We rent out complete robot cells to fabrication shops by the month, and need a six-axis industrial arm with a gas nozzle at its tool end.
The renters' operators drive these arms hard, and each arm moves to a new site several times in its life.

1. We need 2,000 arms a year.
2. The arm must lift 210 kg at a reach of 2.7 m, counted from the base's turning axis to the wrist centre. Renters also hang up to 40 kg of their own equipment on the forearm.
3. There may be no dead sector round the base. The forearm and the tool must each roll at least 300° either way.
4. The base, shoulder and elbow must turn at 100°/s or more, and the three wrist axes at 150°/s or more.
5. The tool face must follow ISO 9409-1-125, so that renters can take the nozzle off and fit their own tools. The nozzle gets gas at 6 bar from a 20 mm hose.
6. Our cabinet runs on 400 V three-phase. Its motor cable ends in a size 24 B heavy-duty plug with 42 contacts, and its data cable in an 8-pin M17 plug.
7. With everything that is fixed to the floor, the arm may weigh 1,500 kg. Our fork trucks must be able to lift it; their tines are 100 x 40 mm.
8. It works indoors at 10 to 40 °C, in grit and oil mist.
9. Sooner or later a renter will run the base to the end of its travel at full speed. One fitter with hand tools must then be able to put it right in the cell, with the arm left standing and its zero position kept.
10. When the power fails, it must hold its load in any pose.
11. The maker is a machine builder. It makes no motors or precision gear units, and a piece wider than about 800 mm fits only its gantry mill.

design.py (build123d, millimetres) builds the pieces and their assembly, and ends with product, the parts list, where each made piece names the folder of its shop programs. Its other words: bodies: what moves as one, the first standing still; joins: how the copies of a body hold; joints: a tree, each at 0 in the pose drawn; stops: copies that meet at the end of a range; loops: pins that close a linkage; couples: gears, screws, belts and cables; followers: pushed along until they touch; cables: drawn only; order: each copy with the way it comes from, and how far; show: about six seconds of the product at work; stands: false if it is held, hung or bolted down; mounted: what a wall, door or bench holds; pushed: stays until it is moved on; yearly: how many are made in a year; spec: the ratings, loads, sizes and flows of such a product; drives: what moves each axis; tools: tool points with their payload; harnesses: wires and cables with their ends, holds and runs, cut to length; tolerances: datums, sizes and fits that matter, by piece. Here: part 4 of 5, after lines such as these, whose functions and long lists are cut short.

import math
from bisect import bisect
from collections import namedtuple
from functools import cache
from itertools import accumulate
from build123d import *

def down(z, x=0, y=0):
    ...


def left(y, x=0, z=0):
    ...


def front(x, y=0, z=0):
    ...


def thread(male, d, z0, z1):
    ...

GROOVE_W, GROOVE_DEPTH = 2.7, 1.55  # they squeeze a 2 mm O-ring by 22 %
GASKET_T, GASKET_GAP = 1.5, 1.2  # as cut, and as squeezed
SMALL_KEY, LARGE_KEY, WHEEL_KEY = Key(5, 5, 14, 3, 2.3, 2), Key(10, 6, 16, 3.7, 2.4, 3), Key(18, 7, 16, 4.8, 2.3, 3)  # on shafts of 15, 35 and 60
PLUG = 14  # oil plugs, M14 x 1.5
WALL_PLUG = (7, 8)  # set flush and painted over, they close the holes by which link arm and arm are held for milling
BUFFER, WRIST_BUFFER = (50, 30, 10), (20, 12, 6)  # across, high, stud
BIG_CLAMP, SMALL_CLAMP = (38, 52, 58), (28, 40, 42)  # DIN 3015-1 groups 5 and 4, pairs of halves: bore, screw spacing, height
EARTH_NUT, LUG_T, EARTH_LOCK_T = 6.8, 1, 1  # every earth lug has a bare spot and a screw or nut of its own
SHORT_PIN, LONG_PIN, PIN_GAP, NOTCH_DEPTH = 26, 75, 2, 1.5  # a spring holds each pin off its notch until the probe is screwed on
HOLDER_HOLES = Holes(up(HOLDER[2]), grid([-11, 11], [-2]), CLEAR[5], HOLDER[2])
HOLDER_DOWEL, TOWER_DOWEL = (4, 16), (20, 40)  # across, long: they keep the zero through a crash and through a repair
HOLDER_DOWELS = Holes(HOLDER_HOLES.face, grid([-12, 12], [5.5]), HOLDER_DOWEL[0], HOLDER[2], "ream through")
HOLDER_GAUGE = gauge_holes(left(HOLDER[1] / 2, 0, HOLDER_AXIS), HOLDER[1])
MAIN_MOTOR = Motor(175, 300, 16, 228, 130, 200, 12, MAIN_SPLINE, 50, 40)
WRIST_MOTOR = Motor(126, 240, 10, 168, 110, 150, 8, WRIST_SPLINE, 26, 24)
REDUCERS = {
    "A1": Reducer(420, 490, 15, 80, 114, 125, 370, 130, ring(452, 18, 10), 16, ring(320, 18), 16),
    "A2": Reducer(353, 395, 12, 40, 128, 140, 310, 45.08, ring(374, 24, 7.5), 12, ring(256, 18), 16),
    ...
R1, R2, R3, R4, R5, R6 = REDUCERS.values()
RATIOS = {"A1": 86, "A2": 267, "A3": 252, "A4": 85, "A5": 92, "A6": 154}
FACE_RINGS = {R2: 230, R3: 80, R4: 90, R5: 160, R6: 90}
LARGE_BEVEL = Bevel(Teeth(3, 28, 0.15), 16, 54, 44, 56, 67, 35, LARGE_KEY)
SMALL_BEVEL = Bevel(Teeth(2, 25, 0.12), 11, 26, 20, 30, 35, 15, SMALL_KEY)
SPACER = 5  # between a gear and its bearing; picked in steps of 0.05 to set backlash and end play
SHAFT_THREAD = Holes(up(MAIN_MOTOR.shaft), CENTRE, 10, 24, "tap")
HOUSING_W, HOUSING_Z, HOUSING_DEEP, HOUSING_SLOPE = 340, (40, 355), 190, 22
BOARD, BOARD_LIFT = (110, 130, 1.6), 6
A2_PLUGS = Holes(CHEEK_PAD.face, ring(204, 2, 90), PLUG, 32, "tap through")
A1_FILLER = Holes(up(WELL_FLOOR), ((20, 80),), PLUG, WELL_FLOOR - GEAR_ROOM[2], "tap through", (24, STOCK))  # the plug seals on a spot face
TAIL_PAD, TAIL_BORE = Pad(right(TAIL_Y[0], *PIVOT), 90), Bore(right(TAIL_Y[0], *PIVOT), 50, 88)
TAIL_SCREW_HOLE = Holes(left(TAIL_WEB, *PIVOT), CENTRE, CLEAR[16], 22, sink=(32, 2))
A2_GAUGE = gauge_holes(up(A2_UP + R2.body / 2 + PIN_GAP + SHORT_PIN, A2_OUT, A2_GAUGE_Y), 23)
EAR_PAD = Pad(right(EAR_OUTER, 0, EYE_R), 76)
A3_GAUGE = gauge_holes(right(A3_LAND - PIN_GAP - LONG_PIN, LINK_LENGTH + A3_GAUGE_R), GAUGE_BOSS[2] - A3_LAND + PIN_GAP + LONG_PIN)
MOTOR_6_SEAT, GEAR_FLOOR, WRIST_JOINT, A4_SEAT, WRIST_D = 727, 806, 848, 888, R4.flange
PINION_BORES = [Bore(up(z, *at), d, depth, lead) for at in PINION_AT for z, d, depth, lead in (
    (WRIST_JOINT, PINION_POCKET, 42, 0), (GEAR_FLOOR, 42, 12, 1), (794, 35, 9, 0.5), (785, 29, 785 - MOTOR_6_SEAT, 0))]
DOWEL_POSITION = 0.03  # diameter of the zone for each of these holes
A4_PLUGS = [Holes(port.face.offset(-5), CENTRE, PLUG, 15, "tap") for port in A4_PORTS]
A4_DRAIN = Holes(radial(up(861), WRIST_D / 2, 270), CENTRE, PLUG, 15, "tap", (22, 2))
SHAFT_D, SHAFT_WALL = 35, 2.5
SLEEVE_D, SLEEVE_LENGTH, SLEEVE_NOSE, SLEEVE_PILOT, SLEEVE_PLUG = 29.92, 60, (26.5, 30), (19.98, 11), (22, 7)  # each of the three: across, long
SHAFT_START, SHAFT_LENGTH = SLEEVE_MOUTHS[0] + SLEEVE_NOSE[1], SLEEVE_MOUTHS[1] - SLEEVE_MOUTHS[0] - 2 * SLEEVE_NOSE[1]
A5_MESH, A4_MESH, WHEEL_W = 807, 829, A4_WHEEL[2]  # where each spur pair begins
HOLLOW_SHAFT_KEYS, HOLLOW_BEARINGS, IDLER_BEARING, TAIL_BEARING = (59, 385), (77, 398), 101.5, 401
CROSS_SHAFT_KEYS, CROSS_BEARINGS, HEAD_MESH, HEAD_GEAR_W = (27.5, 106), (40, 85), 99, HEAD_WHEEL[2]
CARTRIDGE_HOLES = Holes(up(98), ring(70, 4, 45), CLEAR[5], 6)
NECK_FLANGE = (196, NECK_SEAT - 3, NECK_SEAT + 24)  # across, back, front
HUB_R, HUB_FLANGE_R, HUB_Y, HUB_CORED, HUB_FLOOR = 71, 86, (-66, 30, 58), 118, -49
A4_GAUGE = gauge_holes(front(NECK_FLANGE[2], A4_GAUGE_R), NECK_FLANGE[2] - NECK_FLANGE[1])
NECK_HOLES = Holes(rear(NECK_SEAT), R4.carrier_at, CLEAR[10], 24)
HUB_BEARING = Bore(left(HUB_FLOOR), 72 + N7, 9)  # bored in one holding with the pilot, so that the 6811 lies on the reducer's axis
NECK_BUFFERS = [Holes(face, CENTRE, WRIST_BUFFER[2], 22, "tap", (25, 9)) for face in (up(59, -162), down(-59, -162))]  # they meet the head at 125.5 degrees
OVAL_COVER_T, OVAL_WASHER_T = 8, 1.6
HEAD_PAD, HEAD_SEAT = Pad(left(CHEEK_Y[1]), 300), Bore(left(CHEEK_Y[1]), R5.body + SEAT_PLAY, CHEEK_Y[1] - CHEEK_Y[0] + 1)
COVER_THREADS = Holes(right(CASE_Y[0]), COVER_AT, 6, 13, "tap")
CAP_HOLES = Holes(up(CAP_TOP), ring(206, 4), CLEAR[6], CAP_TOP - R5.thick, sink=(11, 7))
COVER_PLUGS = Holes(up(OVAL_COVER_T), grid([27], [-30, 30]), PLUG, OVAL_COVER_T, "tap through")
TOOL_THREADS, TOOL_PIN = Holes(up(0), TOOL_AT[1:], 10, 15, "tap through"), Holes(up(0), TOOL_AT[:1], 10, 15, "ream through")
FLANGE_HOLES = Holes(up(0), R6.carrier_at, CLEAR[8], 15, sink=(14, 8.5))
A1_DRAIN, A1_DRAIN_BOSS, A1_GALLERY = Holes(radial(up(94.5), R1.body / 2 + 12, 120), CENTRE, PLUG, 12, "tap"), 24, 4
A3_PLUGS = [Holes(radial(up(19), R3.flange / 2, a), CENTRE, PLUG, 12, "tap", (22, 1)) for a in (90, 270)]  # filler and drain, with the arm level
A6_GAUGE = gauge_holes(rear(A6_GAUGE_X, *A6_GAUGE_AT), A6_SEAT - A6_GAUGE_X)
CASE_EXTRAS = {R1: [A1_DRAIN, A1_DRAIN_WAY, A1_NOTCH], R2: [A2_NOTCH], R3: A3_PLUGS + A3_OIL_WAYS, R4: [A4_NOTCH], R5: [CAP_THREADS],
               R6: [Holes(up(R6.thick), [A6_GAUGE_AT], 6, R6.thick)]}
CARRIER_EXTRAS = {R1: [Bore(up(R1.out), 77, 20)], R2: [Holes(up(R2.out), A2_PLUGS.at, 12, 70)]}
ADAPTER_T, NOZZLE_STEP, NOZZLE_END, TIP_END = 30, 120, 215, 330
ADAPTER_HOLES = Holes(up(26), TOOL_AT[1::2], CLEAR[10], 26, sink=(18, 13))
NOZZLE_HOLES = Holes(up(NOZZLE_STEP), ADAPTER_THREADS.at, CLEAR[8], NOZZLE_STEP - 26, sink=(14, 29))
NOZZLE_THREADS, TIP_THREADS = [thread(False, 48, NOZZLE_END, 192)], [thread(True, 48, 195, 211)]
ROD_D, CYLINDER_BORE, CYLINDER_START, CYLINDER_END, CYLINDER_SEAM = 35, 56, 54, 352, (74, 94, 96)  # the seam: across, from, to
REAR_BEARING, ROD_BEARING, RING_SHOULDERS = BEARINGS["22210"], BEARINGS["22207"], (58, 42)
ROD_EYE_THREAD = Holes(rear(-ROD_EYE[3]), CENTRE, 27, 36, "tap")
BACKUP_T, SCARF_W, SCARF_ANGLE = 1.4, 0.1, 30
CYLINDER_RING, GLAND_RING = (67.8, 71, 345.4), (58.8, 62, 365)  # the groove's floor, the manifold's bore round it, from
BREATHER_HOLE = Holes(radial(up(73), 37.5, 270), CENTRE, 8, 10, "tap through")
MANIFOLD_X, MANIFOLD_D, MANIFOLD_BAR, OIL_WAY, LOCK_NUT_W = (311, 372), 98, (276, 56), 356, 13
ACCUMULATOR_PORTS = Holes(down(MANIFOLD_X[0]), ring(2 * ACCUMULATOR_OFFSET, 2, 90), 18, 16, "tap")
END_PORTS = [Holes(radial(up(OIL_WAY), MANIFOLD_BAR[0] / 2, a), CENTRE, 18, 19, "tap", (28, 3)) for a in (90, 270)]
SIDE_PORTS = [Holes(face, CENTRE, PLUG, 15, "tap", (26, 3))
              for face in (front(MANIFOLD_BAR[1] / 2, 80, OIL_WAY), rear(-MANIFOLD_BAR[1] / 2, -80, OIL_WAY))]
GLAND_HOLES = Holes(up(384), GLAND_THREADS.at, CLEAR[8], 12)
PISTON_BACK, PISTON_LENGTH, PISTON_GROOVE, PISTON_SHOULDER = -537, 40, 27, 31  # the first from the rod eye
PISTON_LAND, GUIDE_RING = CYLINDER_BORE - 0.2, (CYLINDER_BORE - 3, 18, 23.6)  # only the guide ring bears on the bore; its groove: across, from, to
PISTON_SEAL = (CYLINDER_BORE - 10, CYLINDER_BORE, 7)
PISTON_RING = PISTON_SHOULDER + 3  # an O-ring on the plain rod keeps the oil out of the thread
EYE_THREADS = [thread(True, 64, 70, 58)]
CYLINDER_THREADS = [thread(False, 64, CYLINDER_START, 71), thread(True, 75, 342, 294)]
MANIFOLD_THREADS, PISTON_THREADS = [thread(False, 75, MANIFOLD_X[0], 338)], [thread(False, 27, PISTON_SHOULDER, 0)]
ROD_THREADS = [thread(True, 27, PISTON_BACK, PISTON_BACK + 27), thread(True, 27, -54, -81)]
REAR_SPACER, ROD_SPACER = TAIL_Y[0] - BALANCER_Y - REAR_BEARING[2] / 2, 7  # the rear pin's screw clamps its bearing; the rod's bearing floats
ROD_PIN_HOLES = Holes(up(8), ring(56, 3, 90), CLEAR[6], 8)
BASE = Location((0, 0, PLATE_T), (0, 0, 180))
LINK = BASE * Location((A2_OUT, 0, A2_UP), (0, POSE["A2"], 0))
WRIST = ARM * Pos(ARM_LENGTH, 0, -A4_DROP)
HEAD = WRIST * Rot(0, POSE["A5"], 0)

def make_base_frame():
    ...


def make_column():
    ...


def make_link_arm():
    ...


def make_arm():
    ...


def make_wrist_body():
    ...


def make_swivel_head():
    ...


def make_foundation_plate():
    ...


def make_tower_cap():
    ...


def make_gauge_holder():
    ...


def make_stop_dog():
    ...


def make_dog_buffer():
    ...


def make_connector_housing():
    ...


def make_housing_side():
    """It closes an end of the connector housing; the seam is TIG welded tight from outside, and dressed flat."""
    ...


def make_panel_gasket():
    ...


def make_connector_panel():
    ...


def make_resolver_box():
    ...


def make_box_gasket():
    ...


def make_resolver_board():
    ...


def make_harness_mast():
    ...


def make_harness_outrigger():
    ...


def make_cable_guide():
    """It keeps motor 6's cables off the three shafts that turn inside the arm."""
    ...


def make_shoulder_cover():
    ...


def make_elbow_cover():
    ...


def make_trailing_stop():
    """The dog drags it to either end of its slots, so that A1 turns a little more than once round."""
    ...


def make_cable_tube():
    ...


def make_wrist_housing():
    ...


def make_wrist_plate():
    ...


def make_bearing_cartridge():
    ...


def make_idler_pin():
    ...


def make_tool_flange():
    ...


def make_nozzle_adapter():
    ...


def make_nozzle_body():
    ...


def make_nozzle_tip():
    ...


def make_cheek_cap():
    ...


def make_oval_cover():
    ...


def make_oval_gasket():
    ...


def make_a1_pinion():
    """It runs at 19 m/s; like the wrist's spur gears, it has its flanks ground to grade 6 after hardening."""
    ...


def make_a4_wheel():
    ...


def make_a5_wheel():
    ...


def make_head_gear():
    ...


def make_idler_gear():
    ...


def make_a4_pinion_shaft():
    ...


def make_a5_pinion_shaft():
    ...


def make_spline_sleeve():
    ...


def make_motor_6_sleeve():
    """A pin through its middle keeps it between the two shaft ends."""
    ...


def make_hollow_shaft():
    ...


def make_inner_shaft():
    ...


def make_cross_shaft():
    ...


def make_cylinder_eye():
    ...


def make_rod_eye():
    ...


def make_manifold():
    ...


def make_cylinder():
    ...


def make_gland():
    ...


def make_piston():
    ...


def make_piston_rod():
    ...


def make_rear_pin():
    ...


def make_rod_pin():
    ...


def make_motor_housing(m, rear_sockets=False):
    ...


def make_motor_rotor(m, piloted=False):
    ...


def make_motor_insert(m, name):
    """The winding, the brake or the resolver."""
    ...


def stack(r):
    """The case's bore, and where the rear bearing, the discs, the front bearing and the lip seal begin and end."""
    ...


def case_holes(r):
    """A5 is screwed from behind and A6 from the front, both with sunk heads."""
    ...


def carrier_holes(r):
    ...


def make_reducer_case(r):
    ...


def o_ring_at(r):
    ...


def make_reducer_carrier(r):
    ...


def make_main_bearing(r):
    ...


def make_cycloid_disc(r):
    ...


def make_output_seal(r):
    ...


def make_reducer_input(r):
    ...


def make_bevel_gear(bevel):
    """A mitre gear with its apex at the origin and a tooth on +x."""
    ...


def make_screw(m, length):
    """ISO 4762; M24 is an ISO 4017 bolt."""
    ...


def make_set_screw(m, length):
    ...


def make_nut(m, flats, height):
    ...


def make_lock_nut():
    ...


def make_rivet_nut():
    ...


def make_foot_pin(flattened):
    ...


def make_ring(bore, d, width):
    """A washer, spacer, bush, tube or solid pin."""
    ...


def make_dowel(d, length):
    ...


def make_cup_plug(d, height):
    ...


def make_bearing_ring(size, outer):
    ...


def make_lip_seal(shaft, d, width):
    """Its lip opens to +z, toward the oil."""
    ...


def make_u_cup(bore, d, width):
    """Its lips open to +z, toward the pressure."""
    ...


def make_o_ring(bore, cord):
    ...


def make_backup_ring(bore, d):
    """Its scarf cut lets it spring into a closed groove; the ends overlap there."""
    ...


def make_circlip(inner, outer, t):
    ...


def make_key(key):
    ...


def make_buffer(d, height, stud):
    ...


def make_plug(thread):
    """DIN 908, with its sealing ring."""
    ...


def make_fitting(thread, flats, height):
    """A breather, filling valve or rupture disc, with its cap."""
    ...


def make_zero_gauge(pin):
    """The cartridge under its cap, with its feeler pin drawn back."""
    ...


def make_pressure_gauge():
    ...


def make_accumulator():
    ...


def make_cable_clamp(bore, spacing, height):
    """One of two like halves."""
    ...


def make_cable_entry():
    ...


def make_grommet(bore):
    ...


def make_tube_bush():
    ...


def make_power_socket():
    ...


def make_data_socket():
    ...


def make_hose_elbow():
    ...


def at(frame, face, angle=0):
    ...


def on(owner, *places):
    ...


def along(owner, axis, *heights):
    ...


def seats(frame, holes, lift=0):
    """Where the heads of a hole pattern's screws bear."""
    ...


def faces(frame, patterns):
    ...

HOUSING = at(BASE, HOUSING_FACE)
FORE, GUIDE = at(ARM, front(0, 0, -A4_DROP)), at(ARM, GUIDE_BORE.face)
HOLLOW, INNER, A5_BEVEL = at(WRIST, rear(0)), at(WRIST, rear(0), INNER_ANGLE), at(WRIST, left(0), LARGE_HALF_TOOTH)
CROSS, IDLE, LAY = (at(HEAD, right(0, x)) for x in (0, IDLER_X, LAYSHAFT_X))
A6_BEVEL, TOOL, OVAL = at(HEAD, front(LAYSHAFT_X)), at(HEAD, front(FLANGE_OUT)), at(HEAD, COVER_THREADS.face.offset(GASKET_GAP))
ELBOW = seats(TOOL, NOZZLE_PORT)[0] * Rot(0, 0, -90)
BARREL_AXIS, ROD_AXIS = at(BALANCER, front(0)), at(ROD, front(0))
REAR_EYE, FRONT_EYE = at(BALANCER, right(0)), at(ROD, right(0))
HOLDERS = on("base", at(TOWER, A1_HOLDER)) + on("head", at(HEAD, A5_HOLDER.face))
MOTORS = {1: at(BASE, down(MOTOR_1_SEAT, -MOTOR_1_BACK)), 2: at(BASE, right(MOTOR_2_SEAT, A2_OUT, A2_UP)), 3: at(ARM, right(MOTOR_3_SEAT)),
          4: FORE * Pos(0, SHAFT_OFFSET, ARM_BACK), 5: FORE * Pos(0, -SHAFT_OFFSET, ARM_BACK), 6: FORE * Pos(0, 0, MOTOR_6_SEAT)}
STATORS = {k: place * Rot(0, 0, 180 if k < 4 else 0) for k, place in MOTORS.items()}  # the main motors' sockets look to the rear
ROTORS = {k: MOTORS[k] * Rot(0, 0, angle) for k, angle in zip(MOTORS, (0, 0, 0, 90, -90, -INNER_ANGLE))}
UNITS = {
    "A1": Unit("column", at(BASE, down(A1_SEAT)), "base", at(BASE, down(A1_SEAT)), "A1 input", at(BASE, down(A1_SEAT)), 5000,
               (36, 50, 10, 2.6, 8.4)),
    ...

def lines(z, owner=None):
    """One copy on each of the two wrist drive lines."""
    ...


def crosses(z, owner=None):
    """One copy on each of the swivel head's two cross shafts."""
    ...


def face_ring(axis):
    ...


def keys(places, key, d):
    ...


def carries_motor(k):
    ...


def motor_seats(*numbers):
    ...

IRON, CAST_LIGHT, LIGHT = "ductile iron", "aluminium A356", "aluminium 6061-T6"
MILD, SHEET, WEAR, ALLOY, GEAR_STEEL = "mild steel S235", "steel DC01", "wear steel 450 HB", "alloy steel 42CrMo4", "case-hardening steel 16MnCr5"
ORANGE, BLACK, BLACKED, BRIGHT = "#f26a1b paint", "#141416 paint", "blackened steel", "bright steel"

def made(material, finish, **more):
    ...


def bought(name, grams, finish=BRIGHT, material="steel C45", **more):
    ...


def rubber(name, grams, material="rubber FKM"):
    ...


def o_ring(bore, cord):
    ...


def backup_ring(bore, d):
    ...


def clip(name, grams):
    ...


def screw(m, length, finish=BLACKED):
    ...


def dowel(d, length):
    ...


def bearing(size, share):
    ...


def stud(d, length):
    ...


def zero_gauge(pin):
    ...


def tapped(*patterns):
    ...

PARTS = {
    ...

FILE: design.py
    "Wrist tie screw": (screw(10, 100, ORANGE), on("arm", *seats(UNITS["A4"].case, case_holes(R4))[12:])),
    "Wrist screw": (screw(10, 180, ORANGE), on("arm", *seats(UNITS["A4"].case, case_holes(R4))[:12])),
    "A4 pinion shaft": (made(GEAR_STEEL, BRIGHT), lines(0)[:1]),
    "A5 pinion shaft": (made(GEAR_STEEL, BRIGHT), lines(0)[1:]),
    "Pinion seal": (rubber("rotary shaft seal 20 x 35 x 7, type A, fkm", 7), lines(PINION_BORES[3].face.origin.Z, "arm")),
    "A4 wheel": (made(GEAR_STEEL, BRIGHT), along("A4 input", FORE, A4_MESH)),
    "A5 wheel": (made(GEAR_STEEL, BRIGHT), along("hollow shaft", FORE, A5_MESH)),
    "Hollow shaft": (made(ALLOY, BRIGHT), on("hollow shaft", HOLLOW)),
    "Inner shaft": (made(ALLOY, BRIGHT), on("motor 6", INNER)),
    # wrist body and swivel head
    "Wrist body": (made(IRON, ORANGE), on("wrist", WRIST)),
    "Neck screw": (screw(10, 40, ORANGE), on("wrist", *seats(WRIST, NECK_HOLES._replace(face=front(NECK_FLANGE[2]))))),
    "Wrist buffer": (
        bought("polyurethane stop buffer 20 x 12 with steel stud M6", 9, "black plastic", "TPU", threads=stud(6, 10.8)),
        on("wrist", *faces(WRIST, NECK_BUFFERS))),
    "Hub seal": (rubber("rotary shaft seal 55 x 68 x 8, type A, fkm", 19), on("wrist", at(WRIST, left(HUB_Y[0])))),
    "Swivel head": (made(IRON, ORANGE), on("head", HEAD)),
    "Hub screw": (screw(10, 80), on("wrist", *seats(UNITS["A5"].carrier, carrier_holes(R5)))),
    "A5 case screw": (screw(8, 30), on("head", *seats(UNITS["A5"].case, case_holes(R5)))),
    "Cheek cap": (made(LIGHT, ORANGE), on("head", at(HEAD, HEAD_PAD.face))),
    "Cap O-ring": (o_ring(180, 3), along("head", at(HEAD, HEAD_PAD.face), R5.thick + 1.15)),
    "Cap screw": (screw(6, 20, ORANGE), on("head", *seats(at(HEAD, HEAD_PAD.face), CAP_HOLES))),
    "Large bevel gear": (bought("hardened and ground mitre gear, module 3, 28 teeth, bore 35", 560), on("hollow shaft", HOLLOW) + on("A5 input", A5_BEVEL)),
    "Small bevel gear": (
        bought("hardened and ground mitre gear, module 2, 25 teeth, bore 15", 120),
        on("motor 6", INNER) + crosses(0) + on("A6 input", A6_BEVEL)),
    "Bearing cartridge": (made("steel C45", BRIGHT), crosses(0, "head")),
    "Cartridge O-ring": (o_ring(52, 2), crosses(79.25, "head")),

    "Cartridge screw": (screw(5, 16), on("head", *seats(CROSS, CARTRIDGE_HOLES), *seats(LAY, CARTRIDGE_HOLES))),
    "Cross shaft": (made(ALLOY, BRIGHT), crosses(0)),
    "Head gear": (made(GEAR_STEEL, BRIGHT), crosses(HEAD_MESH)),
    "Idler pin": (made(ALLOY, BRIGHT), on("head", IDLE)),
    "Idler gear": (made(GEAR_STEEL, BRIGHT), along("idler", IDLE, HEAD_MESH)),
    "Oval gasket": (made("rubber NBR", "black rubber"), on("head", at(HEAD, COVER_THREADS.face.offset((GASKET_GAP - GASKET_T) / 2)))),
    "Oval cover": (made(LIGHT, ORANGE), on("head", OVAL)),
    "Oval cover washer": ({"bought": "ISO7089 M6", "finish": BLACKED}, on("head", *seats(HEAD, COVER_THREADS, GASKET_GAP + OVAL_COVER_T))),
    "Oval cover screw": (screw(6, 20), on("head", *seats(HEAD, COVER_THREADS, GASKET_GAP + OVAL_COVER_T + OVAL_WASHER_T))),
    "A6 case screw": (screw(8, 25), on("head", *seats(UNITS["A6"].case, case_holes(R6)))),
    "Tool flange": (made(ALLOY, BLACKED), on("flange", TOOL)),
    "Flange screw": (screw(8, 20), on("flange", *seats(TOOL, FLANGE_HOLES))),
    # bearings, keys, spacers and circlips of the wrist
    "Inner ring 6004": (bearing("6004", 0.3), lines(GEAR_FLOOR - 12)),
    "Outer ring 6004": (bearing("6004", 0.7), lines(GEAR_FLOOR - 12, "arm")),
    "Inner ring 6002": (
        bearing("6002", 0.3),
        lines(WRIST_JOINT) + crosses(CROSS_BEARINGS[0]) + crosses(CROSS_BEARINGS[1]) + along("head", IDLE, IDLER_BEARING)),
    "Outer ring 6002": (
        bearing("6002", 0.7),
        lines(WRIST_JOINT, "arm") + crosses(CROSS_BEARINGS[0], "head") + crosses(CROSS_BEARINGS[1], "head") + along("idler", IDLE, IDLER_BEARING)),
    "Inner ring 6807": (bearing("6807", 0.3), along("hollow shaft", HOLLOW, *HOLLOW_BEARINGS)),
    "Outer ring 6807": (bearing("6807", 0.7), along("wrist", HOLLOW, HOLLOW_BEARINGS[0]) + along("arm", HOLLOW, HOLLOW_BEARINGS[1])),
    "Inner ring 6902": (bearing("6902", 0.3), along("motor 6", INNER, CROSS_BEARINGS[0])),
    "Outer ring 6902": (bearing("6902", 0.7), along("hollow shaft", INNER, CROSS_BEARINGS[0])),
    "Inner ring 6704": (bearing("6704", 0.3), along("motor 6", INNER, TAIL_BEARING)),
    "Outer ring 6704": (bearing("6704", 0.7), along("hollow shaft", INNER, TAIL_BEARING)),
    "Inner ring 6811": (bearing("6811", 0.3), on("head", at(WRIST, HUB_BEARING.face.offset(-HUB_BEARING.depth)))),
    "Outer ring 6811": (bearing("6811", 0.7), on("wrist", at(WRIST, HUB_BEARING.face.offset(-HUB_BEARING.depth)))),
    "Large key": (
        bought("low parallel key DIN6885-3 B 10 x 6 x 16, steel C45", 7.5),
        keys(along("hollow shaft", HOLLOW, *HOLLOW_SHAFT_KEYS) + along("A5 input", A5_BEVEL, HOLLOW_SHAFT_KEYS[0]), LARGE_KEY, 35)),
    "Wheel key": (bought("low parallel key DIN6885-3 B 18 x 7 x 16, steel C45", 15.8), keys(along("A4 input", FORE, A4_MESH + WHEEL_W / 2), WHEEL_KEY, 60)),
    "Small key": (
        bought("parallel key DIN6885 B 5 x 5 x 14, steel C45", 2.7),
        keys(along("motor 6", INNER, CROSS_SHAFT_KEYS[0]) + crosses(CROSS_SHAFT_KEYS[0]) + along("A6 input", A6_BEVEL, CROSS_SHAFT_KEYS[0])
             + crosses(CROSS_SHAFT_KEYS[1]), SMALL_KEY, 15)),
    "Bevel spacer": (bought("spacer ring 35 x 39 x 10", 18), along("hollow shaft", HOLLOW, LARGE_BEVEL.back)),
    "Large spacer": (bought("spacer ring 35 x 39 x 5", 9), along("hollow shaft", HOLLOW, HOLLOW_BEARINGS[1] - SPACER)),
    "Small spacer": (
        bought("spacer ring 15 x 20 x 5", 5),
        along("motor 6", INNER, SMALL_BEVEL.back) + crosses(SMALL_BEVEL.back) + crosses(HEAD_MESH - SPACER)),
    "Small circlip": (
        clip("shaft circlip DIN 471 15 x 1, groove 14.3 x 1.1", 0.7),
        along("motor 6", INNER, SMALL_BEVEL.web - 1) + crosses(SMALL_BEVEL.web - 1) + along("A6 input", A6_BEVEL, SMALL_BEVEL.web - 1)
        + crosses(HEAD_MESH + HEAD_GEAR_W) + along("head", IDLE, IDLER_BEARING + 9)),
    "Large circlip": (
        clip("shaft circlip DIN 471 35 x 1.5, groove 33 x 1.6", 4),
        along("hollow shaft", HOLLOW, LARGE_BEVEL.web - 1.5) + along("A5 input", A5_BEVEL, LARGE_BEVEL.web - 1.5)),
    "Wheel circlip": (clip("shaft circlip DIN 471 60 x 2, groove 57 x 2.15", 13), along("A4 input", FORE, A4_MESH - 2)),
    "Tail circlip": (clip("shaft circlip DIN 471 20 x 1.2, groove 19 x 1.3", 1.3), along("motor 6", INNER, TAIL_BEARING + 4)),
    "Bore circlip": (clip("bore circlip DIN 472 32 x 1.2, groove 33.7 x 1.3", 2.2), crosses(CROSS_BEARINGS[1] + 9, "head")),
    # counterbalance
    "Rear pin": (made(ALLOY, BLACKED), on("column", at(BASE, TAIL_PAD.face))),
    "Rear pin screw": (screw(16, 45), on("column", *seats(BASE, TAIL_SCREW_HOLE))),
    "Rear spacer": (bought("spacer ring 50 x 58 x 13", 69), on("column", at(BASE, TAIL_PAD.face))),
    "Cylinder eye": (made("steel C45", BLACK, threads=[{**t, "from": t["from"][::-1], "to": t["to"][::-1]} for t in EYE_THREADS]), on("cylinder", REAR_EYE)),
    "Inner ring 22210": (bearing("22210", 0.3), along("column", REAR_EYE, -REAR_BEARING[2] / 2)),
    "Outer ring 22210": (bearing("22210", 0.7), along("cylinder", REAR_EYE, -REAR_BEARING[2] / 2)),
    "Rear eye circlip": (clip("bore circlip DIN 472 90 x 3, groove 93.5 x 3.15", 32), along("cylinder", REAR_EYE, -REAR_BEARING[2] / 2 - 3)),
    "Breather": (bought("breather filter M8", 9, BLACKED, threads=stud(8, 5.6)), on("cylinder", *seats(BARREL_AXIS, BREATHER_HOLE))),
    "Cylinder": (made("structural steel S355", BLACK, threads=CYLINDER_THREADS), on("cylinder", BARREL_AXIS)),
    "Manifold": (made("steel C45", BLACK, threads=MANIFOLD_THREADS), on("cylinder", BARREL_AXIS)),
    "Gland": (made("ductile iron", BLACK), on("cylinder", BARREL_AXIS)),
    "Gland screw": (screw(8, 25), on("cylinder", *seats(BARREL_AXIS, GLAND_HOLES))),
    "Lock nut": (
        bought("slotted lock nut DIN 981 KM 15, M75x2", 300, BLACKED, threads=[thread(False, 75, 0, LOCK_NUT_W)]),
        along("cylinder", BARREL_AXIS, MANIFOLD_X[0] - LOCK_NUT_W)),
    "Cylinder O-ring": (o_ring(67, 2), along("cylinder", BARREL_AXIS, CYLINDER_RING[2] + BACKUP_T + GROOVE_W / 2)),
    "Cylinder back-up ring": (backup_ring(*CYLINDER_RING[:2]), along("cylinder", BARREL_AXIS, CYLINDER_RING[2])),
    "Gland O-ring": (o_ring(58, 2), along("cylinder", BARREL_AXIS, GLAND_RING[2] + GROOVE_W / 2)),
    "Gland back-up ring": (backup_ring(*GLAND_RING[:2]), along("cylinder", BARREL_AXIS, GLAND_RING[2] + GROOVE_W)),
    "Rod seal": (rubber("hydraulic rod seal 35 x 45 x 7, polyurethane u-cup, 400 bar", 4.2, "TPU"), on("cylinder", at(BARREL_AXIS, down(394)))),
    "Rod wiper": (rubber("polyurethane wiper ring for a 35 rod and a 43 x 4 groove", 2, "TPU"), along("cylinder", BARREL_AXIS, 401)),
    "Piston": (made("ductile iron", BRIGHT, threads=PISTON_THREADS), along("rod", ROD_AXIS, PISTON_BACK)),
    "Piston seal": (
        rubber("hydraulic piston or rod seal 46 x 56 x 7, polyurethane u-cup, 400 bar", 5.4, "TPU"),
        along("rod", ROD_AXIS, PISTON_BACK + PISTON_GROOVE)),
    "Guide ring": (
        bought("piston guide strip 1.5 x 5.5, PTFE with bronze, cut to length for a 56 bore", 4.3, "brown plastic", "PTFE", flexible=True),
        along("rod", ROD_AXIS, PISTON_BACK + GUIDE_RING[1])),
    "Piston O-ring": (o_ring(ROD_D, 2), along("rod", ROD_AXIS, PISTON_BACK + PISTON_RING + BACKUP_T + GROOVE_W / 2)),
    "Piston back-up ring": (backup_ring(ROD_D, ROD_D + 2 * GROOVE_DEPTH), along("rod", ROD_AXIS, PISTON_BACK + PISTON_RING)),
    "Piston rod": (made("hardened shaft steel", "chrome", threads=ROD_THREADS), on("rod", ROD_AXIS)),
    "Rod eye": (made("steel C45", BLACK, threads=tapped(ROD_EYE_THREAD)), on("rod", FRONT_EYE)),
    "Inner ring 22207": (bearing("22207", 0.3), along("link arm", FRONT_EYE, -ROD_BEARING[2] / 2)),
    "Outer ring 22207": (bearing("22207", 0.7), along("rod", FRONT_EYE, -ROD_BEARING[2] / 2)),
    "Rod eye circlip": (clip("bore circlip DIN 472 72 x 2.5, groove 75 x 2.65", 18), along("rod", FRONT_EYE, ROD_BEARING[2] / 2)),
    "Rod spacer": (bought("spacer ring 35 x 42 x 7", 23), along("link arm", FRONT_EYE, -ROD_BEARING[2] / 2 - ROD_SPACER)),
    "Rod pin": (made(ALLOY, ORANGE), on("link arm", at(LINK, EAR_PAD.face))),
    "Rod pin screw": (screw(6, 20), on("link arm", *seats(at(LINK, EAR_PAD.face), ROD_PIN_HOLES))),
    "Accumulator": (
        bought("diaphragm accumulator 0.95 l, 350 bar, nitrogen, with captive port seal", 4600, BLACK, threads=stud(18, 14)),
        on("cylinder", *seats(BARREL_AXIS, ACCUMULATOR_PORTS))),
    "Pressure gauge": (
        bought("back-entry pressure gauge 63, 0 to 400 bar, with captive port seal", 210, BLACK, threads=stud(PLUG, 10)),
        on("cylinder", *seats(BARREL_AXIS, SIDE_PORTS[0]))),
    "Rupture disc": (
        bought("rupture disc plug 350 bar, with captive port seal", 40, BLACKED, threads=stud(PLUG, 9.8)),
        on("cylinder", *seats(BARREL_AXIS, SIDE_PORTS[1]))),
    "Filling valve": (
        bought("filling and bleed valve 400 bar, with captive port seal", 70, BLACKED, threads=stud(18, 12.6)),
        on("cylinder", *faces(BARREL_AXIS, END_PORTS))),
    # oil plugs and zero gauges
    "Oil plug": (
        bought("magnetic screw plug M14x1.5 with captive seal, hexagon socket 6", 19, threads=stud(PLUG, 10.5)),
        on("column", *seats(BASE, A1_FILLER), *seats(UNITS["A1"].case, A1_DRAIN), *seats(BASE, A2_PLUGS))
        + on("arm", *faces(UNITS["A3"].case, A3_PLUGS), *faces(FORE, A4_PLUGS)) + on("head", *seats(OVAL, COVER_PLUGS)) + on("arm", *seats(FORE, A4_DRAIN))),
    "Gauge holder": (made(MILD, BLACKED), HOLDERS),
    "Holder dowel": (dowel(*HOLDER_DOWEL), [(owner, place * Pos(u, v, -HOLDER_DOWEL[1] / 2)) for owner, place in HOLDERS for u, v in HOLDER_DOWELS.at]),
    "Holder screw": (screw(5, 35), [(owner, seat) for owner, place in HOLDERS for seat in seats(place, HOLDER_HOLES)]),
    "Zero gauge": (
        zero_gauge(SHORT_PIN),
        [(owner, at(place, HOLDER_GAUGE[0].face)) for owner, place in HOLDERS] + on("column", at(BASE, A2_GAUGE[0].face)) + on("wrist", at(WRIST, A4_GAUGE[0].face))),
    "Long zero gauge": (zero_gauge(LONG_PIN), on("link arm", at(LINK, A3_GAUGE[0].face)) + on("head", at(HEAD, A6_GAUGE[0].face))),
    # nozzle
    "Tool pin": (dowel(10, 24), on("flange", *seats(TOOL, TOOL_PIN, -12))),
    "Nozzle adapter": (made(LIGHT, BLACK), on("flange", TOOL)),
    "Adapter screw": (screw(10, 25), on("flange", *seats(TOOL, ADAPTER_HOLES))),
    "Nozzle body": (made("stainless steel 316", "stainless steel", threads=NOZZLE_THREADS), on("flange", TOOL)),
    "Nozzle screw": (screw(8, 80), on("flange", *seats(TOOL, NOZZLE_HOLES))),
    "Tip O-ring": (o_ring(54, 2), along("flange", TOOL, NOZZLE_END - GROOVE_DEPTH / 2)),
    "Nozzle tip": (made("brass C360", "nickel", threads=TIP_THREADS), on("flange", TOOL)),
    "Hose elbow": (
        bought("swivelling hose elbow M18x1.5 with captive seal", 110, "stainless steel", "stainless steel 316", threads=stud(18, 12)),
        on("flange", ELBOW)),
    # seats of reducers and motors
    "A2 face O-ring": (o_ring(FACE_RINGS[R2], 2), face_ring("A2")),
    "A3 face O-ring": (o_ring(FACE_RINGS[R3], 2), face_ring("A3")),
    "A4 face O-ring": (o_ring(FACE_RINGS[R4], 2), face_ring("A4")),
    "A5 face O-ring": (o_ring(FACE_RINGS[R5], 2), face_ring("A5")),
    "A6 face O-ring": (o_ring(FACE_RINGS[R6], 2), face_ring("A6")),
    "Main motor O-ring": (o_ring(MAIN_MOTOR.spigot, 2), on("column", *(MOTORS[k] * Pos(0, 0, GROOVE_DEPTH / 2) for k in (1, 2)))),
    "A6 motor O-ring": (o_ring(WRIST_MOTOR.spigot, 2), along("arm", MOTORS[6], GROOVE_DEPTH / 2)),
    "Main motor screw": (screw(12, 30), motor_seats(1, 2)),
    "Motor 3 screw": (screw(12, 40), motor_seats(3)),
    "Wrist motor screw": (screw(8, 25), motor_seats(4, 5, 6)),
}
# At the axes' top speeds the windings give back 350 V at most. Lifting the full load at A3's top speed takes 9.4 kW and 18 A, for two seconds.
MAIN_RATING = "AC servomotor 400 V 6 kW, 12 kW for 10 s, 23 Nm at 21 A, 60 Nm peak, back-EMF 66 V per 1000 rpm, up to 5300 rpm"
WRIST_RATING = "AC servomotor 400 V 2.3 kW, 4.5 kW for 10 s, 7.3 Nm at 8.8 A, 20 Nm peak, back-EMF 50 V per 1000 rpm, up to 7000 rpm"
MOTOR_FITTINGS = "with resolver, 24 V spring brake, power socket 5 + PE (1 U, 2 V, earth, 4 and 5 brake, 6 W)"
MOTOR_KINDS = {
    "Main motor": ((1, 3), 28, f"{MAIN_RATING}, {MOTOR_FITTINGS}"),
    "A2 motor": ((2,), 28, f"{MAIN_RATING}, {MOTOR_FITTINGS} and a brake for 60 Nm"),  # with the counterbalance's gas lost it must hold 43
    "Wrist motor": ((4, 5), 12, f"{WRIST_RATING}, {MOTOR_FITTINGS} and a hardened splined shaft with a ground land"),
    "A6 motor": ((6,), 12, f"{WRIST_RATING}, {MOTOR_FITTINGS} and rear sockets"),
}
for kind, (numbers, kg, sold_as) in MOTOR_KINDS.items():
    stators = [(carries_motor(k), STATORS[k]) for k in numbers]
    PARTS[f"{kind} housing"] = bought(sold_as, 270 * kg, BLACK, LIGHT), stators
    PARTS[f"{kind} winding"] = bought(sold_as, 380 * kg, "copper", "copper"), stators
    PARTS[f"{kind} brake"] = bought(sold_as, 95 * kg), stators
    PARTS[f"{kind} resolver"] = bought(sold_as, 15 * kg), stators
    PARTS[f"{kind} rotor"] = bought(sold_as, 240 * kg, threads=tapped(SHAFT_THREAD) if numbers[0] < 4 else []), [(f"motor {k}", ROTORS[k]) for k in numbers]
for axis, unit in UNITS.items():
    r = REDUCERS[axis]
    _, rear_bearing, discs, front_bearing, _, seal_back = stack(r)
    case_g, carrier_g, input_g, bearing_g, disc_g = (1000 * kg for kg in unit.kg)
    sold_as = f"cycloidal reducer {RATIOS[axis]}:1, {unit.torque} Nm, with two angular-contact main bearings and seals"
    PARTS[f"{axis} reducer case"] = bought(sold_as, case_g, ORANGE, threads=tapped(*CASE_EXTRAS.get(r, []))), on(unit.case_on, unit.case)
    PARTS[f"{axis} reducer carrier"] = (bought(sold_as, carrier_g, BLACKED, threads=tapped(carrier_holes(r), *CARRIER_EXTRAS.get(r, []))),
                                        on(unit.carrier_on, unit.carrier))
    PARTS[f"{axis} reducer input"] = bought(sold_as, input_g), on(unit.input_on, unit.input)
    PARTS[f"{axis} main bearing"] = bought(sold_as, bearing_g), along(unit.case_on, unit.case, rear_bearing, front_bearing + 0.5)
    PARTS[f"{axis} cycloid disc"] = bought(sold_as, disc_g), along(unit.carrier_on, unit.carrier, discs, (discs + front_bearing) / 2 + 0.6)
    PARTS[f"{axis} output seal"] = rubber(sold_as, case_g / 200), on(unit.case_on, at(unit.case, down(seal_back + (A1_GALLERY if r is R1 else 1))))
    PARTS[f"{axis} seat O-ring"] = rubber(sold_as, r.body / 24), along(unit.case_on, unit.case, o_ring_at(r))


def copies(name, piece):
    return [place * piece for _, place in PARTS[name][1]]


def screws(name):
    m, length = PARTS[name][0]["bought"].split()[1][1:].split("x")
    return copies(name, make_screw(int(m), int(length)))


if __name__ == "__main__":
    assembly = Compound(children=[
        *copies("Foundation plate", make_foundation_plate()),  # Foundation plate
        *copies("Base frame", make_base_frame()),  # Base frame
        *copies("Foot pin", make_foot_pin(False)),  # Foot pin
        *copies("Flat foot pin", make_foot_pin(True)),  # Flat foot pin
        *copies("Foot washer", make_ring(25, 44, 4)),  # Foot washer
        *copies("Foot bolt", make_screw(24, 55)),  # Foot bolt
        *copies("Trailing stop", make_trailing_stop()),  # Trailing stop
        *copies("Tower cap", make_tower_cap()),  # Tower cap
        *copies("Tower dowel", make_dowel(*TOWER_DOWEL)),  # Tower dowel
        *screws("Tower screw"),  # Tower screw
        *copies("Connector housing", make_connector_housing()),  # Connector housing
        *copies("Housing side", make_housing_side()),  # Housing side
        *copies("Sealing washer", make_ring(8.7, 14, 1)),  # Sealing washer
        *screws("Housing screw"),  # Housing screw
        *copies("Rivet nut", make_rivet_nut()),  # Rivet nut
        *copies("Cable entry", make_cable_entry()),  # Cable entry
        *screws("Entry screw"),  # Entry screw
        *copies("Panel gasket", make_panel_gasket()),  # Panel gasket
        *copies("Connector panel", make_connector_panel()),  # Connector panel
        *screws("Panel screw"),  # Panel screw
        *copies("Motor socket", make_power_socket()),  # Motor socket
        *screws("Socket screw"),  # Socket screw
        *copies("Data socket", make_data_socket()),  # Data socket
        *copies("Socket nut", make_nut(18, 24, 4)),  # Socket nut
        *copies("Earth stud", make_ring(0, 8, -50)),  # Earth stud
        *copies("Earth washer", make_ring(8.2, 18, 1)),  # Earth washer
        *copies("Earth nut", make_nut(8, 13, EARTH_NUT)),  # Earth nut
        *copies("Earth lock washer", make_ring(6.4, 10, EARTH_LOCK_T)),  # Earth lock washer
        *screws("Earth screw"),  # Earth screw
        *copies("Resolver box", make_resolver_box()),  # Resolver box
        *copies("Box gasket", make_box_gasket()),  # Box gasket
        *screws("Box screw"),  # Box screw
        *copies("Resolver board", make_resolver_board()),  # Resolver board
        *copies("Board spacer", make_ring(3.2, 6, BOARD_LIFT)),  # Board spacer
        *screws("Board screw"),  # Board screw
        *copies("Column", make_column()),  # Column
        *screws("Deck screw"),  # Deck screw
        *screws("Ring screw"),  # Ring screw
        *copies("Stop dog", make_stop_dog()),  # Stop dog
        *copies("Dog buffer", make_dog_buffer()),  # Dog buffer
        *screws("Dog screw"),  # Dog screw
        *copies("Cable tube", make_cable_tube()),  # Cable tube
        *copies("Tube bush", make_tube_bush()),  # Tube bush
        *copies("Tube seal", make_lip_seal(80, 100, 10)),  # Tube seal
        *copies("A1 pinion", make_a1_pinion()),  # A1 pinion
        *copies("Pinion washer", make_ring(10.5, 40, 4)),  # Pinion washer
        *copies("Lock washer", make_ring(10.2, 16, 2.5)),  # Lock washer
        *screws("Pinion screw"),  # Pinion screw
        *copies("Sealing screw", make_set_screw(8, 10)),  # Sealing screw
        *copies("Harness mast", make_harness_mast()),  # Harness mast
        *screws("Bracket screw"),  # Bracket screw
        *copies("Large clamp", make_cable_clamp(*BIG_CLAMP)),  # Large clamp
        *screws("Large clamp screw"),  # Large clamp screw
        *screws("Cheek screw"),  # Cheek screw
        *copies("Link arm", make_link_arm()),  # Link arm
        *copies("Wall plug", make_ring(0, WALL_PLUG[0], -WALL_PLUG[1])),  # Wall plug
        *screws("Shoulder screw"),  # Shoulder screw
        *screws("Elbow screw"),  # Elbow screw
        *copies("Shoulder cover", make_shoulder_cover()),  # Shoulder cover
        *copies("Elbow cover", make_elbow_cover()),  # Elbow cover
        *copies("Cover washer", make_ring(5.3, 15, 1)),  # Cover washer
        *screws("Cover screw"),  # Cover screw
        *copies("Buffer", make_buffer(*BUFFER)),  # Buffer
        *copies("Small clamp", make_cable_clamp(*SMALL_CLAMP)),  # Small clamp
        *screws("Link clamp screw"),  # Link clamp screw
        *screws("Arm clamp screw"),  # Arm clamp screw
        *copies("Arm", make_arm()),  # Arm
        *screws("Cup screw"),  # Cup screw
        *copies("Cup seal", make_lip_seal(45, 62, 8)),  # Cup seal
        *copies("Harness outrigger", make_harness_outrigger()),  # Harness outrigger
        *copies("Cable guide", make_cable_guide()),  # Cable guide
        *copies("Grommet", make_grommet(22)),  # Grommet
        *copies("Lead grommet", make_grommet(13)),  # Lead grommet
        *copies("Connecting shaft", make_ring(SHAFT_D - 2 * SHAFT_WALL, SHAFT_D, SHAFT_LENGTH)),  # Connecting shaft
        *copies("Spline sleeve", make_spline_sleeve()),  # Spline sleeve
        *copies("Sleeve O-ring", make_o_ring(19.6, 1.5)),  # Sleeve O-ring
        *copies("Sleeve plug", make_cup_plug(SLEEVE_PLUG[0] + 0.18, SLEEVE_PLUG[1])),  # Sleeve plug
        *copies("Motor 6 sleeve", make_motor_6_sleeve()),  # Motor 6 sleeve
        *copies("Sleeve pin", make_ring(0, 4, 28)),  # Sleeve pin
        *copies("Wrist housing", make_wrist_housing()),  # Wrist housing
        *copies("Wrist plate", make_wrist_plate()),  # Wrist plate
        *copies("Plate dowel", make_ring(0, 8, 30)),  # Plate dowel
        *screws("Wrist tie screw"),  # Wrist tie screw
        *screws("Wrist screw"),  # Wrist screw
        *copies("A4 pinion shaft", make_a4_pinion_shaft()),  # A4 pinion shaft
        *copies("A5 pinion shaft", make_a5_pinion_shaft()),  # A5 pinion shaft
        *copies("Pinion seal", make_lip_seal(20, 35, 7)),  # Pinion seal
        *copies("A4 wheel", make_a4_wheel()),  # A4 wheel
        *copies("A5 wheel", make_a5_wheel()),  # A5 wheel
        *copies("Hollow shaft", make_hollow_shaft()),  # Hollow shaft
        *copies("Inner shaft", make_inner_shaft()),  # Inner shaft
        *copies("Wrist body", make_wrist_body()),  # Wrist body
        *screws("Neck screw"),  # Neck screw
        *copies("Wrist buffer", make_buffer(*WRIST_BUFFER)),  # Wrist buffer
        *copies("Hub seal", make_lip_seal(55, 68, 8)),  # Hub seal
        *copies("Swivel head", make_swivel_head()),  # Swivel head
        *screws("Hub screw"),  # Hub screw
        *screws("A5 case screw"),  # A5 case screw
        *copies("Cheek cap", make_cheek_cap()),  # Cheek cap
        *copies("Cap O-ring", make_o_ring(180, 3)),  # Cap O-ring
        *screws("Cap screw"),  # Cap screw
        *copies("Large bevel gear", make_bevel_gear(LARGE_BEVEL)),  # Large bevel gear
        *copies("Small bevel gear", make_bevel_gear(SMALL_BEVEL)),  # Small bevel gear
        *copies("Bearing cartridge", make_bearing_cartridge()),  # Bearing cartridge
        *copies("Cartridge O-ring", make_o_ring(52.8, 2)),  # Cartridge O-ring
        *screws("Cartridge screw"),  # Cartridge screw
        *copies("Cross shaft", make_cross_shaft()),  # Cross shaft
        *copies("Head gear", make_head_gear()),  # Head gear
        *copies("Idler pin", make_idler_pin()),  # Idler pin
        *copies("Idler gear", make_idler_gear()),  # Idler gear
        *copies("Oval gasket", make_oval_gasket()),  # Oval gasket
        *copies("Oval cover", make_oval_cover()),  # Oval cover
        *copies("Oval cover washer", make_ring(6.4, 12, OVAL_WASHER_T)),  # Oval cover washer
        *screws("Oval cover screw"),  # Oval cover screw
        *screws("A6 case screw"),  # A6 case screw
        *copies("Tool flange", make_tool_flange()),  # Tool flange
        *screws("Flange screw"),  # Flange screw
        *copies("Inner ring 6004", make_bearing_ring("6004", False)),  # Inner ring 6004
        *copies("Outer ring 6004", make_bearing_ring("6004", True)),  # Outer ring 6004
        *copies("Inner ring 6002", make_bearing_ring("6002", False)),  # Inner ring 6002
        *copies("Outer ring 6002", make_bearing_ring("6002", True)),  # Outer ring 6002
        *copies("Inner ring 6807", make_bearing_ring("6807", False)),  # Inner ring 6807
        *copies("Outer ring 6807", make_bearing_ring("6807", True)),  # Outer ring 6807
        *copies("Inner ring 6902", make_bearing_ring("6902", False)),  # Inner ring 6902
        *copies("Outer ring 6902", make_bearing_ring("6902", True)),  # Outer ring 6902
        *copies("Inner ring 6704", make_bearing_ring("6704", False)),  # Inner ring 6704
        *copies("Outer ring 6704", make_bearing_ring("6704", True)),  # Outer ring 6704
        *copies("Inner ring 6811", make_bearing_ring("6811", False)),  # Inner ring 6811
        *copies("Outer ring 6811", make_bearing_ring("6811", True)),  # Outer ring 6811
        *copies("Large key", make_key(LARGE_KEY)),  # Large key
        *copies("Wheel key", make_key(WHEEL_KEY)),  # Wheel key
        *copies("Small key", make_key(SMALL_KEY)),  # Small key
        *copies("Bevel spacer", make_ring(35.05, 39, HOLLOW_BEARINGS[0] - LARGE_BEVEL.back)),  # Bevel spacer
        *copies("Large spacer", make_ring(35.05, 39, SPACER)),  # Large spacer
        *copies("Small spacer", make_ring(15.05, 20, SPACER)),  # Small spacer
        *copies("Small circlip", make_circlip(14.3, 19, 1)),  # Small circlip
        *copies("Large circlip", make_circlip(33, 41, 1.5)),  # Large circlip
        *copies("Wheel circlip", make_circlip(57, 68, 2)),  # Wheel circlip
        *copies("Tail circlip", make_circlip(19, 23.2, 1.2)),  # Tail circlip
        *copies("Bore circlip", make_circlip(27.5, 33.7, 1.2)),  # Bore circlip
        *copies("Rear pin", make_rear_pin()),  # Rear pin
        *screws("Rear pin screw"),  # Rear pin screw
        *copies("Rear spacer", make_ring(50.1, RING_SHOULDERS[0], REAR_SPACER)),  # Rear spacer
        *copies("Cylinder eye", make_cylinder_eye()),  # Cylinder eye
        *copies("Inner ring 22210", make_bearing_ring("22210", False)),  # Inner ring 22210
        *copies("Outer ring 22210", make_bearing_ring("22210", True)),  # Outer ring 22210
        *copies("Rear eye circlip", make_circlip(82.3, 93.5, 3)),  # Rear eye circlip
        *copies("Breather", make_fitting(8, 13, 26)),  # Breather
        *copies("Cylinder", make_cylinder()),  # Cylinder
        *copies("Manifold", make_manifold()),  # Manifold
        *copies("Gland", make_gland()),  # Gland
        *screws("Gland screw"),  # Gland screw
        *copies("Lock nut", make_lock_nut()),  # Lock nut
        *copies("Cylinder O-ring", make_o_ring(CYLINDER_RING[0], 2)),  # Cylinder O-ring
        *copies("Cylinder back-up ring", make_backup_ring(*CYLINDER_RING[:2])),  # Cylinder back-up ring
        *copies("Gland O-ring", make_o_ring(GLAND_RING[0], 2)),  # Gland O-ring
        *copies("Gland back-up ring", make_backup_ring(*GLAND_RING[:2])),  # Gland back-up ring
        *copies("Rod seal", make_u_cup(ROD_D, ROD_D + 10, 7)),  # Rod seal
        *copies("Rod wiper", make_u_cup(ROD_D, ROD_D + 8, 3.8)),  # Rod wiper
        *copies("Piston", make_piston()),  # Piston
        *copies("Piston seal", make_u_cup(*PISTON_SEAL)),  # Piston seal
        *copies("Guide ring", make_circlip(GUIDE_RING[0], CYLINDER_BORE - 0.04, 5.5)),  # Guide ring
        *copies("Piston O-ring", make_o_ring(ROD_D, 2)),  # Piston O-ring
        *copies("Piston back-up ring", make_backup_ring(ROD_D, ROD_D + 2 * GROOVE_DEPTH)),  # Piston back-up ring
        *copies("Piston rod", make_piston_rod()),  # Piston rod
        *copies("Rod eye", make_rod_eye()),  # Rod eye
        *copies("Inner ring 22207", make_bearing_ring("22207", False)),  # Inner ring 22207
        *copies("Outer ring 22207", make_bearing_ring("22207", True)),  # Outer ring 22207
        *copies("Rod eye circlip", make_circlip(63, 75, 2.5)),  # Rod eye circlip
        *copies("Rod spacer", make_ring(35.1, RING_SHOULDERS[1], ROD_SPACER)),  # Rod spacer
        *copies("Rod pin", make_rod_pin()),  # Rod pin
        *screws("Rod pin screw"),  # Rod pin screw
        *copies("Accumulator", make_accumulator()),  # Accumulator
        *copies("Pressure gauge", make_pressure_gauge()),  # Pressure gauge
        *copies("Rupture disc", make_fitting(PLUG, 19, 14)),  # Rupture disc

        *copies("Filling valve", make_fitting(18, 22, 16)),  # Filling valve
        *copies("Oil plug", make_plug(PLUG)),  # Oil plug
        *copies("Gauge holder", make_gauge_holder()),  # Gauge holder
        *copies("Holder dowel", make_dowel(*HOLDER_DOWEL)),  # Holder dowel
        *screws("Holder screw"),  # Holder screw
        *copies("Zero gauge", make_zero_gauge(SHORT_PIN)),  # Zero gauge
        *copies("Long zero gauge", make_zero_gauge(LONG_PIN)),  # Long zero gauge
        *copies("Tool pin", make_ring(0, 10, 24)),  # Tool pin
        *copies("Nozzle adapter", make_nozzle_adapter()),  # Nozzle adapter
        *screws("Adapter screw"),  # Adapter screw
        *copies("Nozzle body", make_nozzle_body()),  # Nozzle body
        *screws("Nozzle screw"),  # Nozzle screw
        *copies("Tip O-ring", make_o_ring(54, 2)),  # Tip O-ring
        *copies("Nozzle tip", make_nozzle_tip()),  # Nozzle tip
        *copies("Hose elbow", make_hose_elbow()),  # Hose elbow
        *copies("A2 face O-ring", make_o_ring(FACE_RINGS[R2], 2)),  # A2 face O-ring
        *copies("A3 face O-ring", make_o_ring(FACE_RINGS[R3], 2)),  # A3 face O-ring
        *copies("A4 face O-ring", make_o_ring(FACE_RINGS[R4], 2)),  # A4 face O-ring
        *copies("A5 face O-ring", make_o_ring(FACE_RINGS[R5], 2)),  # A5 face O-ring
        *copies("A6 face O-ring", make_o_ring(FACE_RINGS[R6], 2)),  # A6 face O-ring
        *copies("Main motor O-ring", make_o_ring(MAIN_MOTOR.spigot, 2)),  # Main motor O-ring
        *copies("A6 motor O-ring", make_o_ring(WRIST_MOTOR.spigot, 2)),  # A6 motor O-ring
        *screws("Main motor screw"),  # Main motor screw
        *screws("Motor 3 screw"),  # Motor 3 screw
        *screws("Wrist motor screw"),  # Wrist motor screw
        *copies("Main motor housing", make_motor_housing(MAIN_MOTOR)),  # Main motor housing
        *copies("Main motor rotor", make_motor_rotor(MAIN_MOTOR)),  # Main motor rotor
        *copies("Main motor winding", make_motor_insert(MAIN_MOTOR, "winding")),  # Main motor winding
        *copies("Main motor brake", make_motor_insert(MAIN_MOTOR, "brake")),  # Main motor brake
        *copies("Main motor resolver", make_motor_insert(MAIN_MOTOR, "resolver")),  # Main motor resolver
        *copies("A2 motor housing", make_motor_housing(MAIN_MOTOR)),  # A2 motor housing
        *copies("A2 motor rotor", make_motor_rotor(MAIN_MOTOR)),  # A2 motor rotor
        *copies("A2 motor winding", make_motor_insert(MAIN_MOTOR, "winding")),  # A2 motor winding
        *copies("A2 motor brake", make_motor_insert(MAIN_MOTOR, "brake")),  # A2 motor brake
        *copies("A2 motor resolver", make_motor_insert(MAIN_MOTOR, "resolver")),  # A2 motor resolver
        *copies("Wrist motor housing", make_motor_housing(WRIST_MOTOR)),  # Wrist motor housing
        *copies("Wrist motor rotor", make_motor_rotor(WRIST_MOTOR, piloted=True)),  # Wrist motor rotor
        *copies("Wrist motor winding", make_motor_insert(WRIST_MOTOR, "winding")),  # Wrist motor winding
        *copies("Wrist motor brake", make_motor_insert(WRIST_MOTOR, "brake")),  # Wrist motor brake
        *copies("Wrist motor resolver", make_motor_insert(WRIST_MOTOR, "resolver")),  # Wrist motor resolver
        *copies("A6 motor housing", make_motor_housing(WRIST_MOTOR, rear_sockets=True)),  # A6 motor housing
        *copies("A6 motor rotor", make_motor_rotor(WRIST_MOTOR)),  # A6 motor rotor
        *copies("A6 motor winding", make_motor_insert(WRIST_MOTOR, "winding")),  # A6 motor winding
        *copies("A6 motor brake", make_motor_insert(WRIST_MOTOR, "brake")),  # A6 motor brake
        *copies("A6 motor resolver", make_motor_insert(WRIST_MOTOR, "resolver")),  # A6 motor resolver
        *copies("A1 reducer case", make_reducer_case(R1)),  # A1 reducer case
        *copies("A1 reducer carrier", make_reducer_carrier(R1)),  # A1 reducer carrier
        *copies("A1 reducer input", make_reducer_input(R1)),  # A1 reducer input
        *copies("A1 main bearing", make_main_bearing(R1)),  # A1 main bearing
        *copies("A1 cycloid disc", make_cycloid_disc(R1)),  # A1 cycloid disc
        *copies("A1 output seal", make_output_seal(R1)),  # A1 output seal
        *copies("A1 seat O-ring", make_o_ring(R1.body - 4.8, 3)),  # A1 seat O-ring
        *copies("A2 reducer case", make_reducer_case(R2)),  # A2 reducer case
        *copies("A2 reducer carrier", make_reducer_carrier(R2)),  # A2 reducer carrier
        *copies("A2 reducer input", make_reducer_input(R2)),  # A2 reducer input
        *copies("A2 main bearing", make_main_bearing(R2)),  # A2 main bearing
        *copies("A2 cycloid disc", make_cycloid_disc(R2)),  # A2 cycloid disc
        *copies("A2 output seal", make_output_seal(R2)),  # A2 output seal
        *copies("A2 seat O-ring", make_o_ring(R2.body - 4.8, 3)),  # A2 seat O-ring
        *copies("A3 reducer case", make_reducer_case(R3)),  # A3 reducer case
        *copies("A3 reducer carrier", make_reducer_carrier(R3)),  # A3 reducer carrier
        *copies("A3 reducer input", make_reducer_input(R3)),  # A3 reducer input
        *copies("A3 main bearing", make_main_bearing(R3)),  # A3 main bearing
        *copies("A3 cycloid disc", make_cycloid_disc(R3)),  # A3 cycloid disc
        *copies("A3 output seal", make_output_seal(R3)),  # A3 output seal
        *copies("A3 seat O-ring", make_o_ring(R3.body - 4.8, 3)),  # A3 seat O-ring
        *copies("A4 reducer case", make_reducer_case(R4)),  # A4 reducer case
        *copies("A4 reducer carrier", make_reducer_carrier(R4)),  # A4 reducer carrier
        *copies("A4 reducer input", make_reducer_input(R4)),  # A4 reducer input
        *copies("A4 main bearing", make_main_bearing(R4)),  # A4 main bearing
        *copies("A4 cycloid disc", make_cycloid_disc(R4)),  # A4 cycloid disc
        *copies("A4 output seal", make_output_seal(R4)),  # A4 output seal
        *copies("A4 seat O-ring", make_o_ring(R4.body - 4.8, 3)),  # A4 seat O-ring
        *copies("A5 reducer case", make_reducer_case(R5)),  # A5 reducer case
        *copies("A5 reducer carrier", make_reducer_carrier(R5)),  # A5 reducer carrier
        *copies("A5 reducer input", make_reducer_input(R5)),  # A5 reducer input
        *copies("A5 main bearing", make_main_bearing(R5)),  # A5 main bearing
        *copies("A5 cycloid disc", make_cycloid_disc(R5)),  # A5 cycloid disc
        *copies("A5 output seal", make_output_seal(R5)),  # A5 output seal
        *copies("A5 seat O-ring", make_o_ring(R5.body - 4.8, 3)),  # A5 seat O-ring
        *copies("A6 reducer case", make_reducer_case(R6)),  # A6 reducer case
        *copies("A6 reducer carrier", make_reducer_carrier(R6)),  # A6 reducer carrier
        *copies("A6 reducer input", make_reducer_input(R6)),  # A6 reducer input
        *copies("A6 main bearing", make_main_bearing(R6)),  # A6 main bearing
        *copies("A6 cycloid disc", make_cycloid_disc(R6)),  # A6 cycloid disc
        *copies("A6 output seal", make_output_seal(R6)),  # A6 output seal
        *copies("A6 seat O-ring", make_o_ring(R6.body - 4.8, 3)),  # A6 seat O-ring
    ])


# ================================================================ order of assembly
def close_holes(holes):
    """Dowel holes that are reamed in one holding with the bearing seats that they line up."""
    return {"features": [{"at": [round(v, 3) for v in holes.face.from_local_coords((*spot, -holes.depth / 2))], "d": holes.d,
                          "size": "H7", "position": DOWEL_POSITION} for spot in holes.at]}


def point(frame, x=0, y=0, z=0):
    return [round(v, 3) for v in (frame * Pos(x, y, z)).position]


def way(frame, x=0, y=0, z=1):
    return [round(v, 6) for v in (frame * Pos(x, y, z)).position - frame.position]


def names(name, *numbers):
    return [f"{name}-{k}" for k in numbers or range(1, len(PARTS[name][1]) + 1)]


def put(what, frame, travel, x=0, y=0, z=1):
    """One step: it comes from that direction of the frame; a negative travel turns the direction round."""
    sign = math.copysign(1, travel)
    return {"put": [what] if isinstance(what, str) else what, "from": way(frame, sign * x, sign * y, sign * z), "travel": abs(travel)}


def fit(name, travel, *numbers):
    """Copies that come along their own z; those that come the same way share a step."""
    ways = {}
    for copy in names(name, *numbers):
        place = PARTS[name][1][int(copy.rpartition("-")[2]) - 1][1]
        ways.setdefault(tuple(round(v, 3) for v in way(place)), (place, []))[1].append(copy)
    return [put(group, place, travel) for place, group in ways.values()]


def led(what, frame, *moves):
    return {"put": [what], "path": [way(frame, *move) for move in moves]}


def over_lip(name, *numbers):
    """Copies that come to the connector housing's back wall, over its lower lip."""
    return [led(copy, HOUSING, (0, 0, 30), (0, 25, 0), (0, 0, HOUSING_DEEP)) for copy in names(name, *numbers)]


def group(name, *steps_of_it):
    return {"group": name, "steps": list(steps_of_it)}


def rings(size, number):
    return [f"Inner ring {size}-{number}", f"Outer ring {size}-{number}"]


def reducer(axis):
    return [copy for part in ("reducer case", "reducer carrier", "reducer input", "main bearing", "cycloid disc", "output seal", "seat O-ring")
            for copy in names(f"{axis} {part}")]


def motor(k):
    kind, number = next((kind, numbers.index(k) + 1) for kind, (numbers, *_) in MOTOR_KINDS.items() if k in numbers)
    return [f"{kind} {part}-{number}" for part in ("housing", "rotor", "winding", "brake", "resolver")]


def sleeve(k):
    return group(f"sleeve {k}", {"put": [f"Spline sleeve-{k}"]}, *fit("Sleeve plug", 20, k), *fit("Sleeve O-ring", -10, k))


def connecting_shaft(k):
    ends = [step for n, travel in ((k, -40), (k + 2, 40)) for step in (sleeve(n), put(f"@sleeve {n}", FORE, travel))]
    return group(f"connecting shaft {k}", {"put": [f"Connecting shaft-{k}"]}, *ends)


def pinion(k):
    return group(f"pinion {k}", {"put": [f"A{3 + k} pinion shaft-1"]}, put(rings("6002", k), FORE, 15), put(rings("6004", k), FORE, -105))


def cartridge(k):
    """A cross shaft in its two bearings, with a mitre gear at one end and a spur gear at the other."""
    return group(
        f"cartridge {k}", {"put": [f"Cross shaft-{k}"]}, put(rings("6002", 2 + k), CROSS, -40), put(rings("6002", 4 + k), CROSS, 40),
        *fit("Bearing cartridge", -90, k), *fit("Bore circlip", 30, k), *fit("Cartridge O-ring", -70, k),
        *fit("Small spacer", -30, 1 + k), *fit("Small key", 20, 1 + k), *fit("Small bevel gear", -25, 1 + k), *fit("Small circlip", -10, 1 + k),
        *fit("Small spacer", 30, 3 + k), *fit("Small key", 20, 4 + k), *fit("Head gear", 25, k), *fit("Small circlip", 10, 4 + k))


IN_LINK, IN_ARM = ([k for k, (owner, _) in enumerate(PARTS["Wall plug"][1], 1) if owner == link] for link in ("link arm", "arm"))
WRIST_ORDER = [
    {"put": ["Wrist body-1"]}, put(rings("6807", 1), HOLLOW, 180), put(rings("6811", 1), CROSS, -125), *fit("Hub seal", -15),
    group("A4 drive", {"put": reducer("A4")}, *fit("A4 face O-ring", 5)), put("@A4 drive", FORE, -20), *fit("Wrist buffer", 25),
    *[led(copy, at(WRIST, front(0)), (0, 0, 42), (u, v, 0)) for copy, (u, v) in zip(names("Neck screw"), NECK_HOLES.at)],
    *fit("Wrist plate", -80), *fit("Plate dowel", -15),
    *fit("Wheel key", 10), *fit("A4 wheel", -30), *fit("Wheel circlip", -10),
    pinion(1), put("@pinion 1", FORE, -40), pinion(2), put("@pinion 2", FORE, -40),
    group("hollow shaft", {"put": ["Hollow shaft-1"]}, put(rings("6902", 1), HOLLOW, -12)), put("@hollow shaft", HOLLOW, 350),
    led("Bevel spacer-1", WRIST, (42, 0, 0), (0, 100, 0)), led("Large key-1", WRIST, (0, 5, 0), (25, 0, 0), (0, 60, 0)),
    led("Large bevel gear-1", WRIST, (32, 0, 0), (0, 120, 0)), led("Large circlip-1", WRIST, (20, 0, 0), (0, 100, 0)),
    *fit("Large key", 10, 2), *fit("A5 wheel", -35), *fit("Large spacer", 15), put(rings("6807", 2), HOLLOW, 15),
    group("inner shaft", {"put": ["Inner shaft-1"]}, put(rings("6704", 1), HOLLOW, 45), *fit("Tail circlip", 40)), put("@inner shaft", HOLLOW, 400),
    led("Small spacer-1", WRIST, (28, 0, 0), (0, 90, 0)), led("Small key-1", INNER, (4, 0, 0), (0, 0, -20), (70, 0, 0)),
    led("Small bevel gear-1", WRIST, (22, 0, 0), (0, 100, 0)), led("Small circlip-1", WRIST, (10, 0, 0), (0, 90, 0)),
    group("wrist housing", {"put": ["Wrist housing-1"]}, *fit("Pinion seal", 70)),
    # The dowels enter first and lead the housing over its three sliding outer rings; its face has anaerobic flange sealant.
    # A thin fitting sleeve on each spline carries the seal's lip to its land, and is drawn off to the rear.
    put("@wrist housing", FORE, -150), *fit("Wrist tie screw", 105),
    group("motor 6 sleeve", {"put": ["Motor 6 sleeve-1"]}, *fit("Sleeve pin", 40)), put("@motor 6 sleeve", FORE, -55),
    *fit("A6 motor O-ring", -45), put(motor(6), FORE, -90), *fit("Wrist motor screw", 250, 9, 10, 11, 12),
]
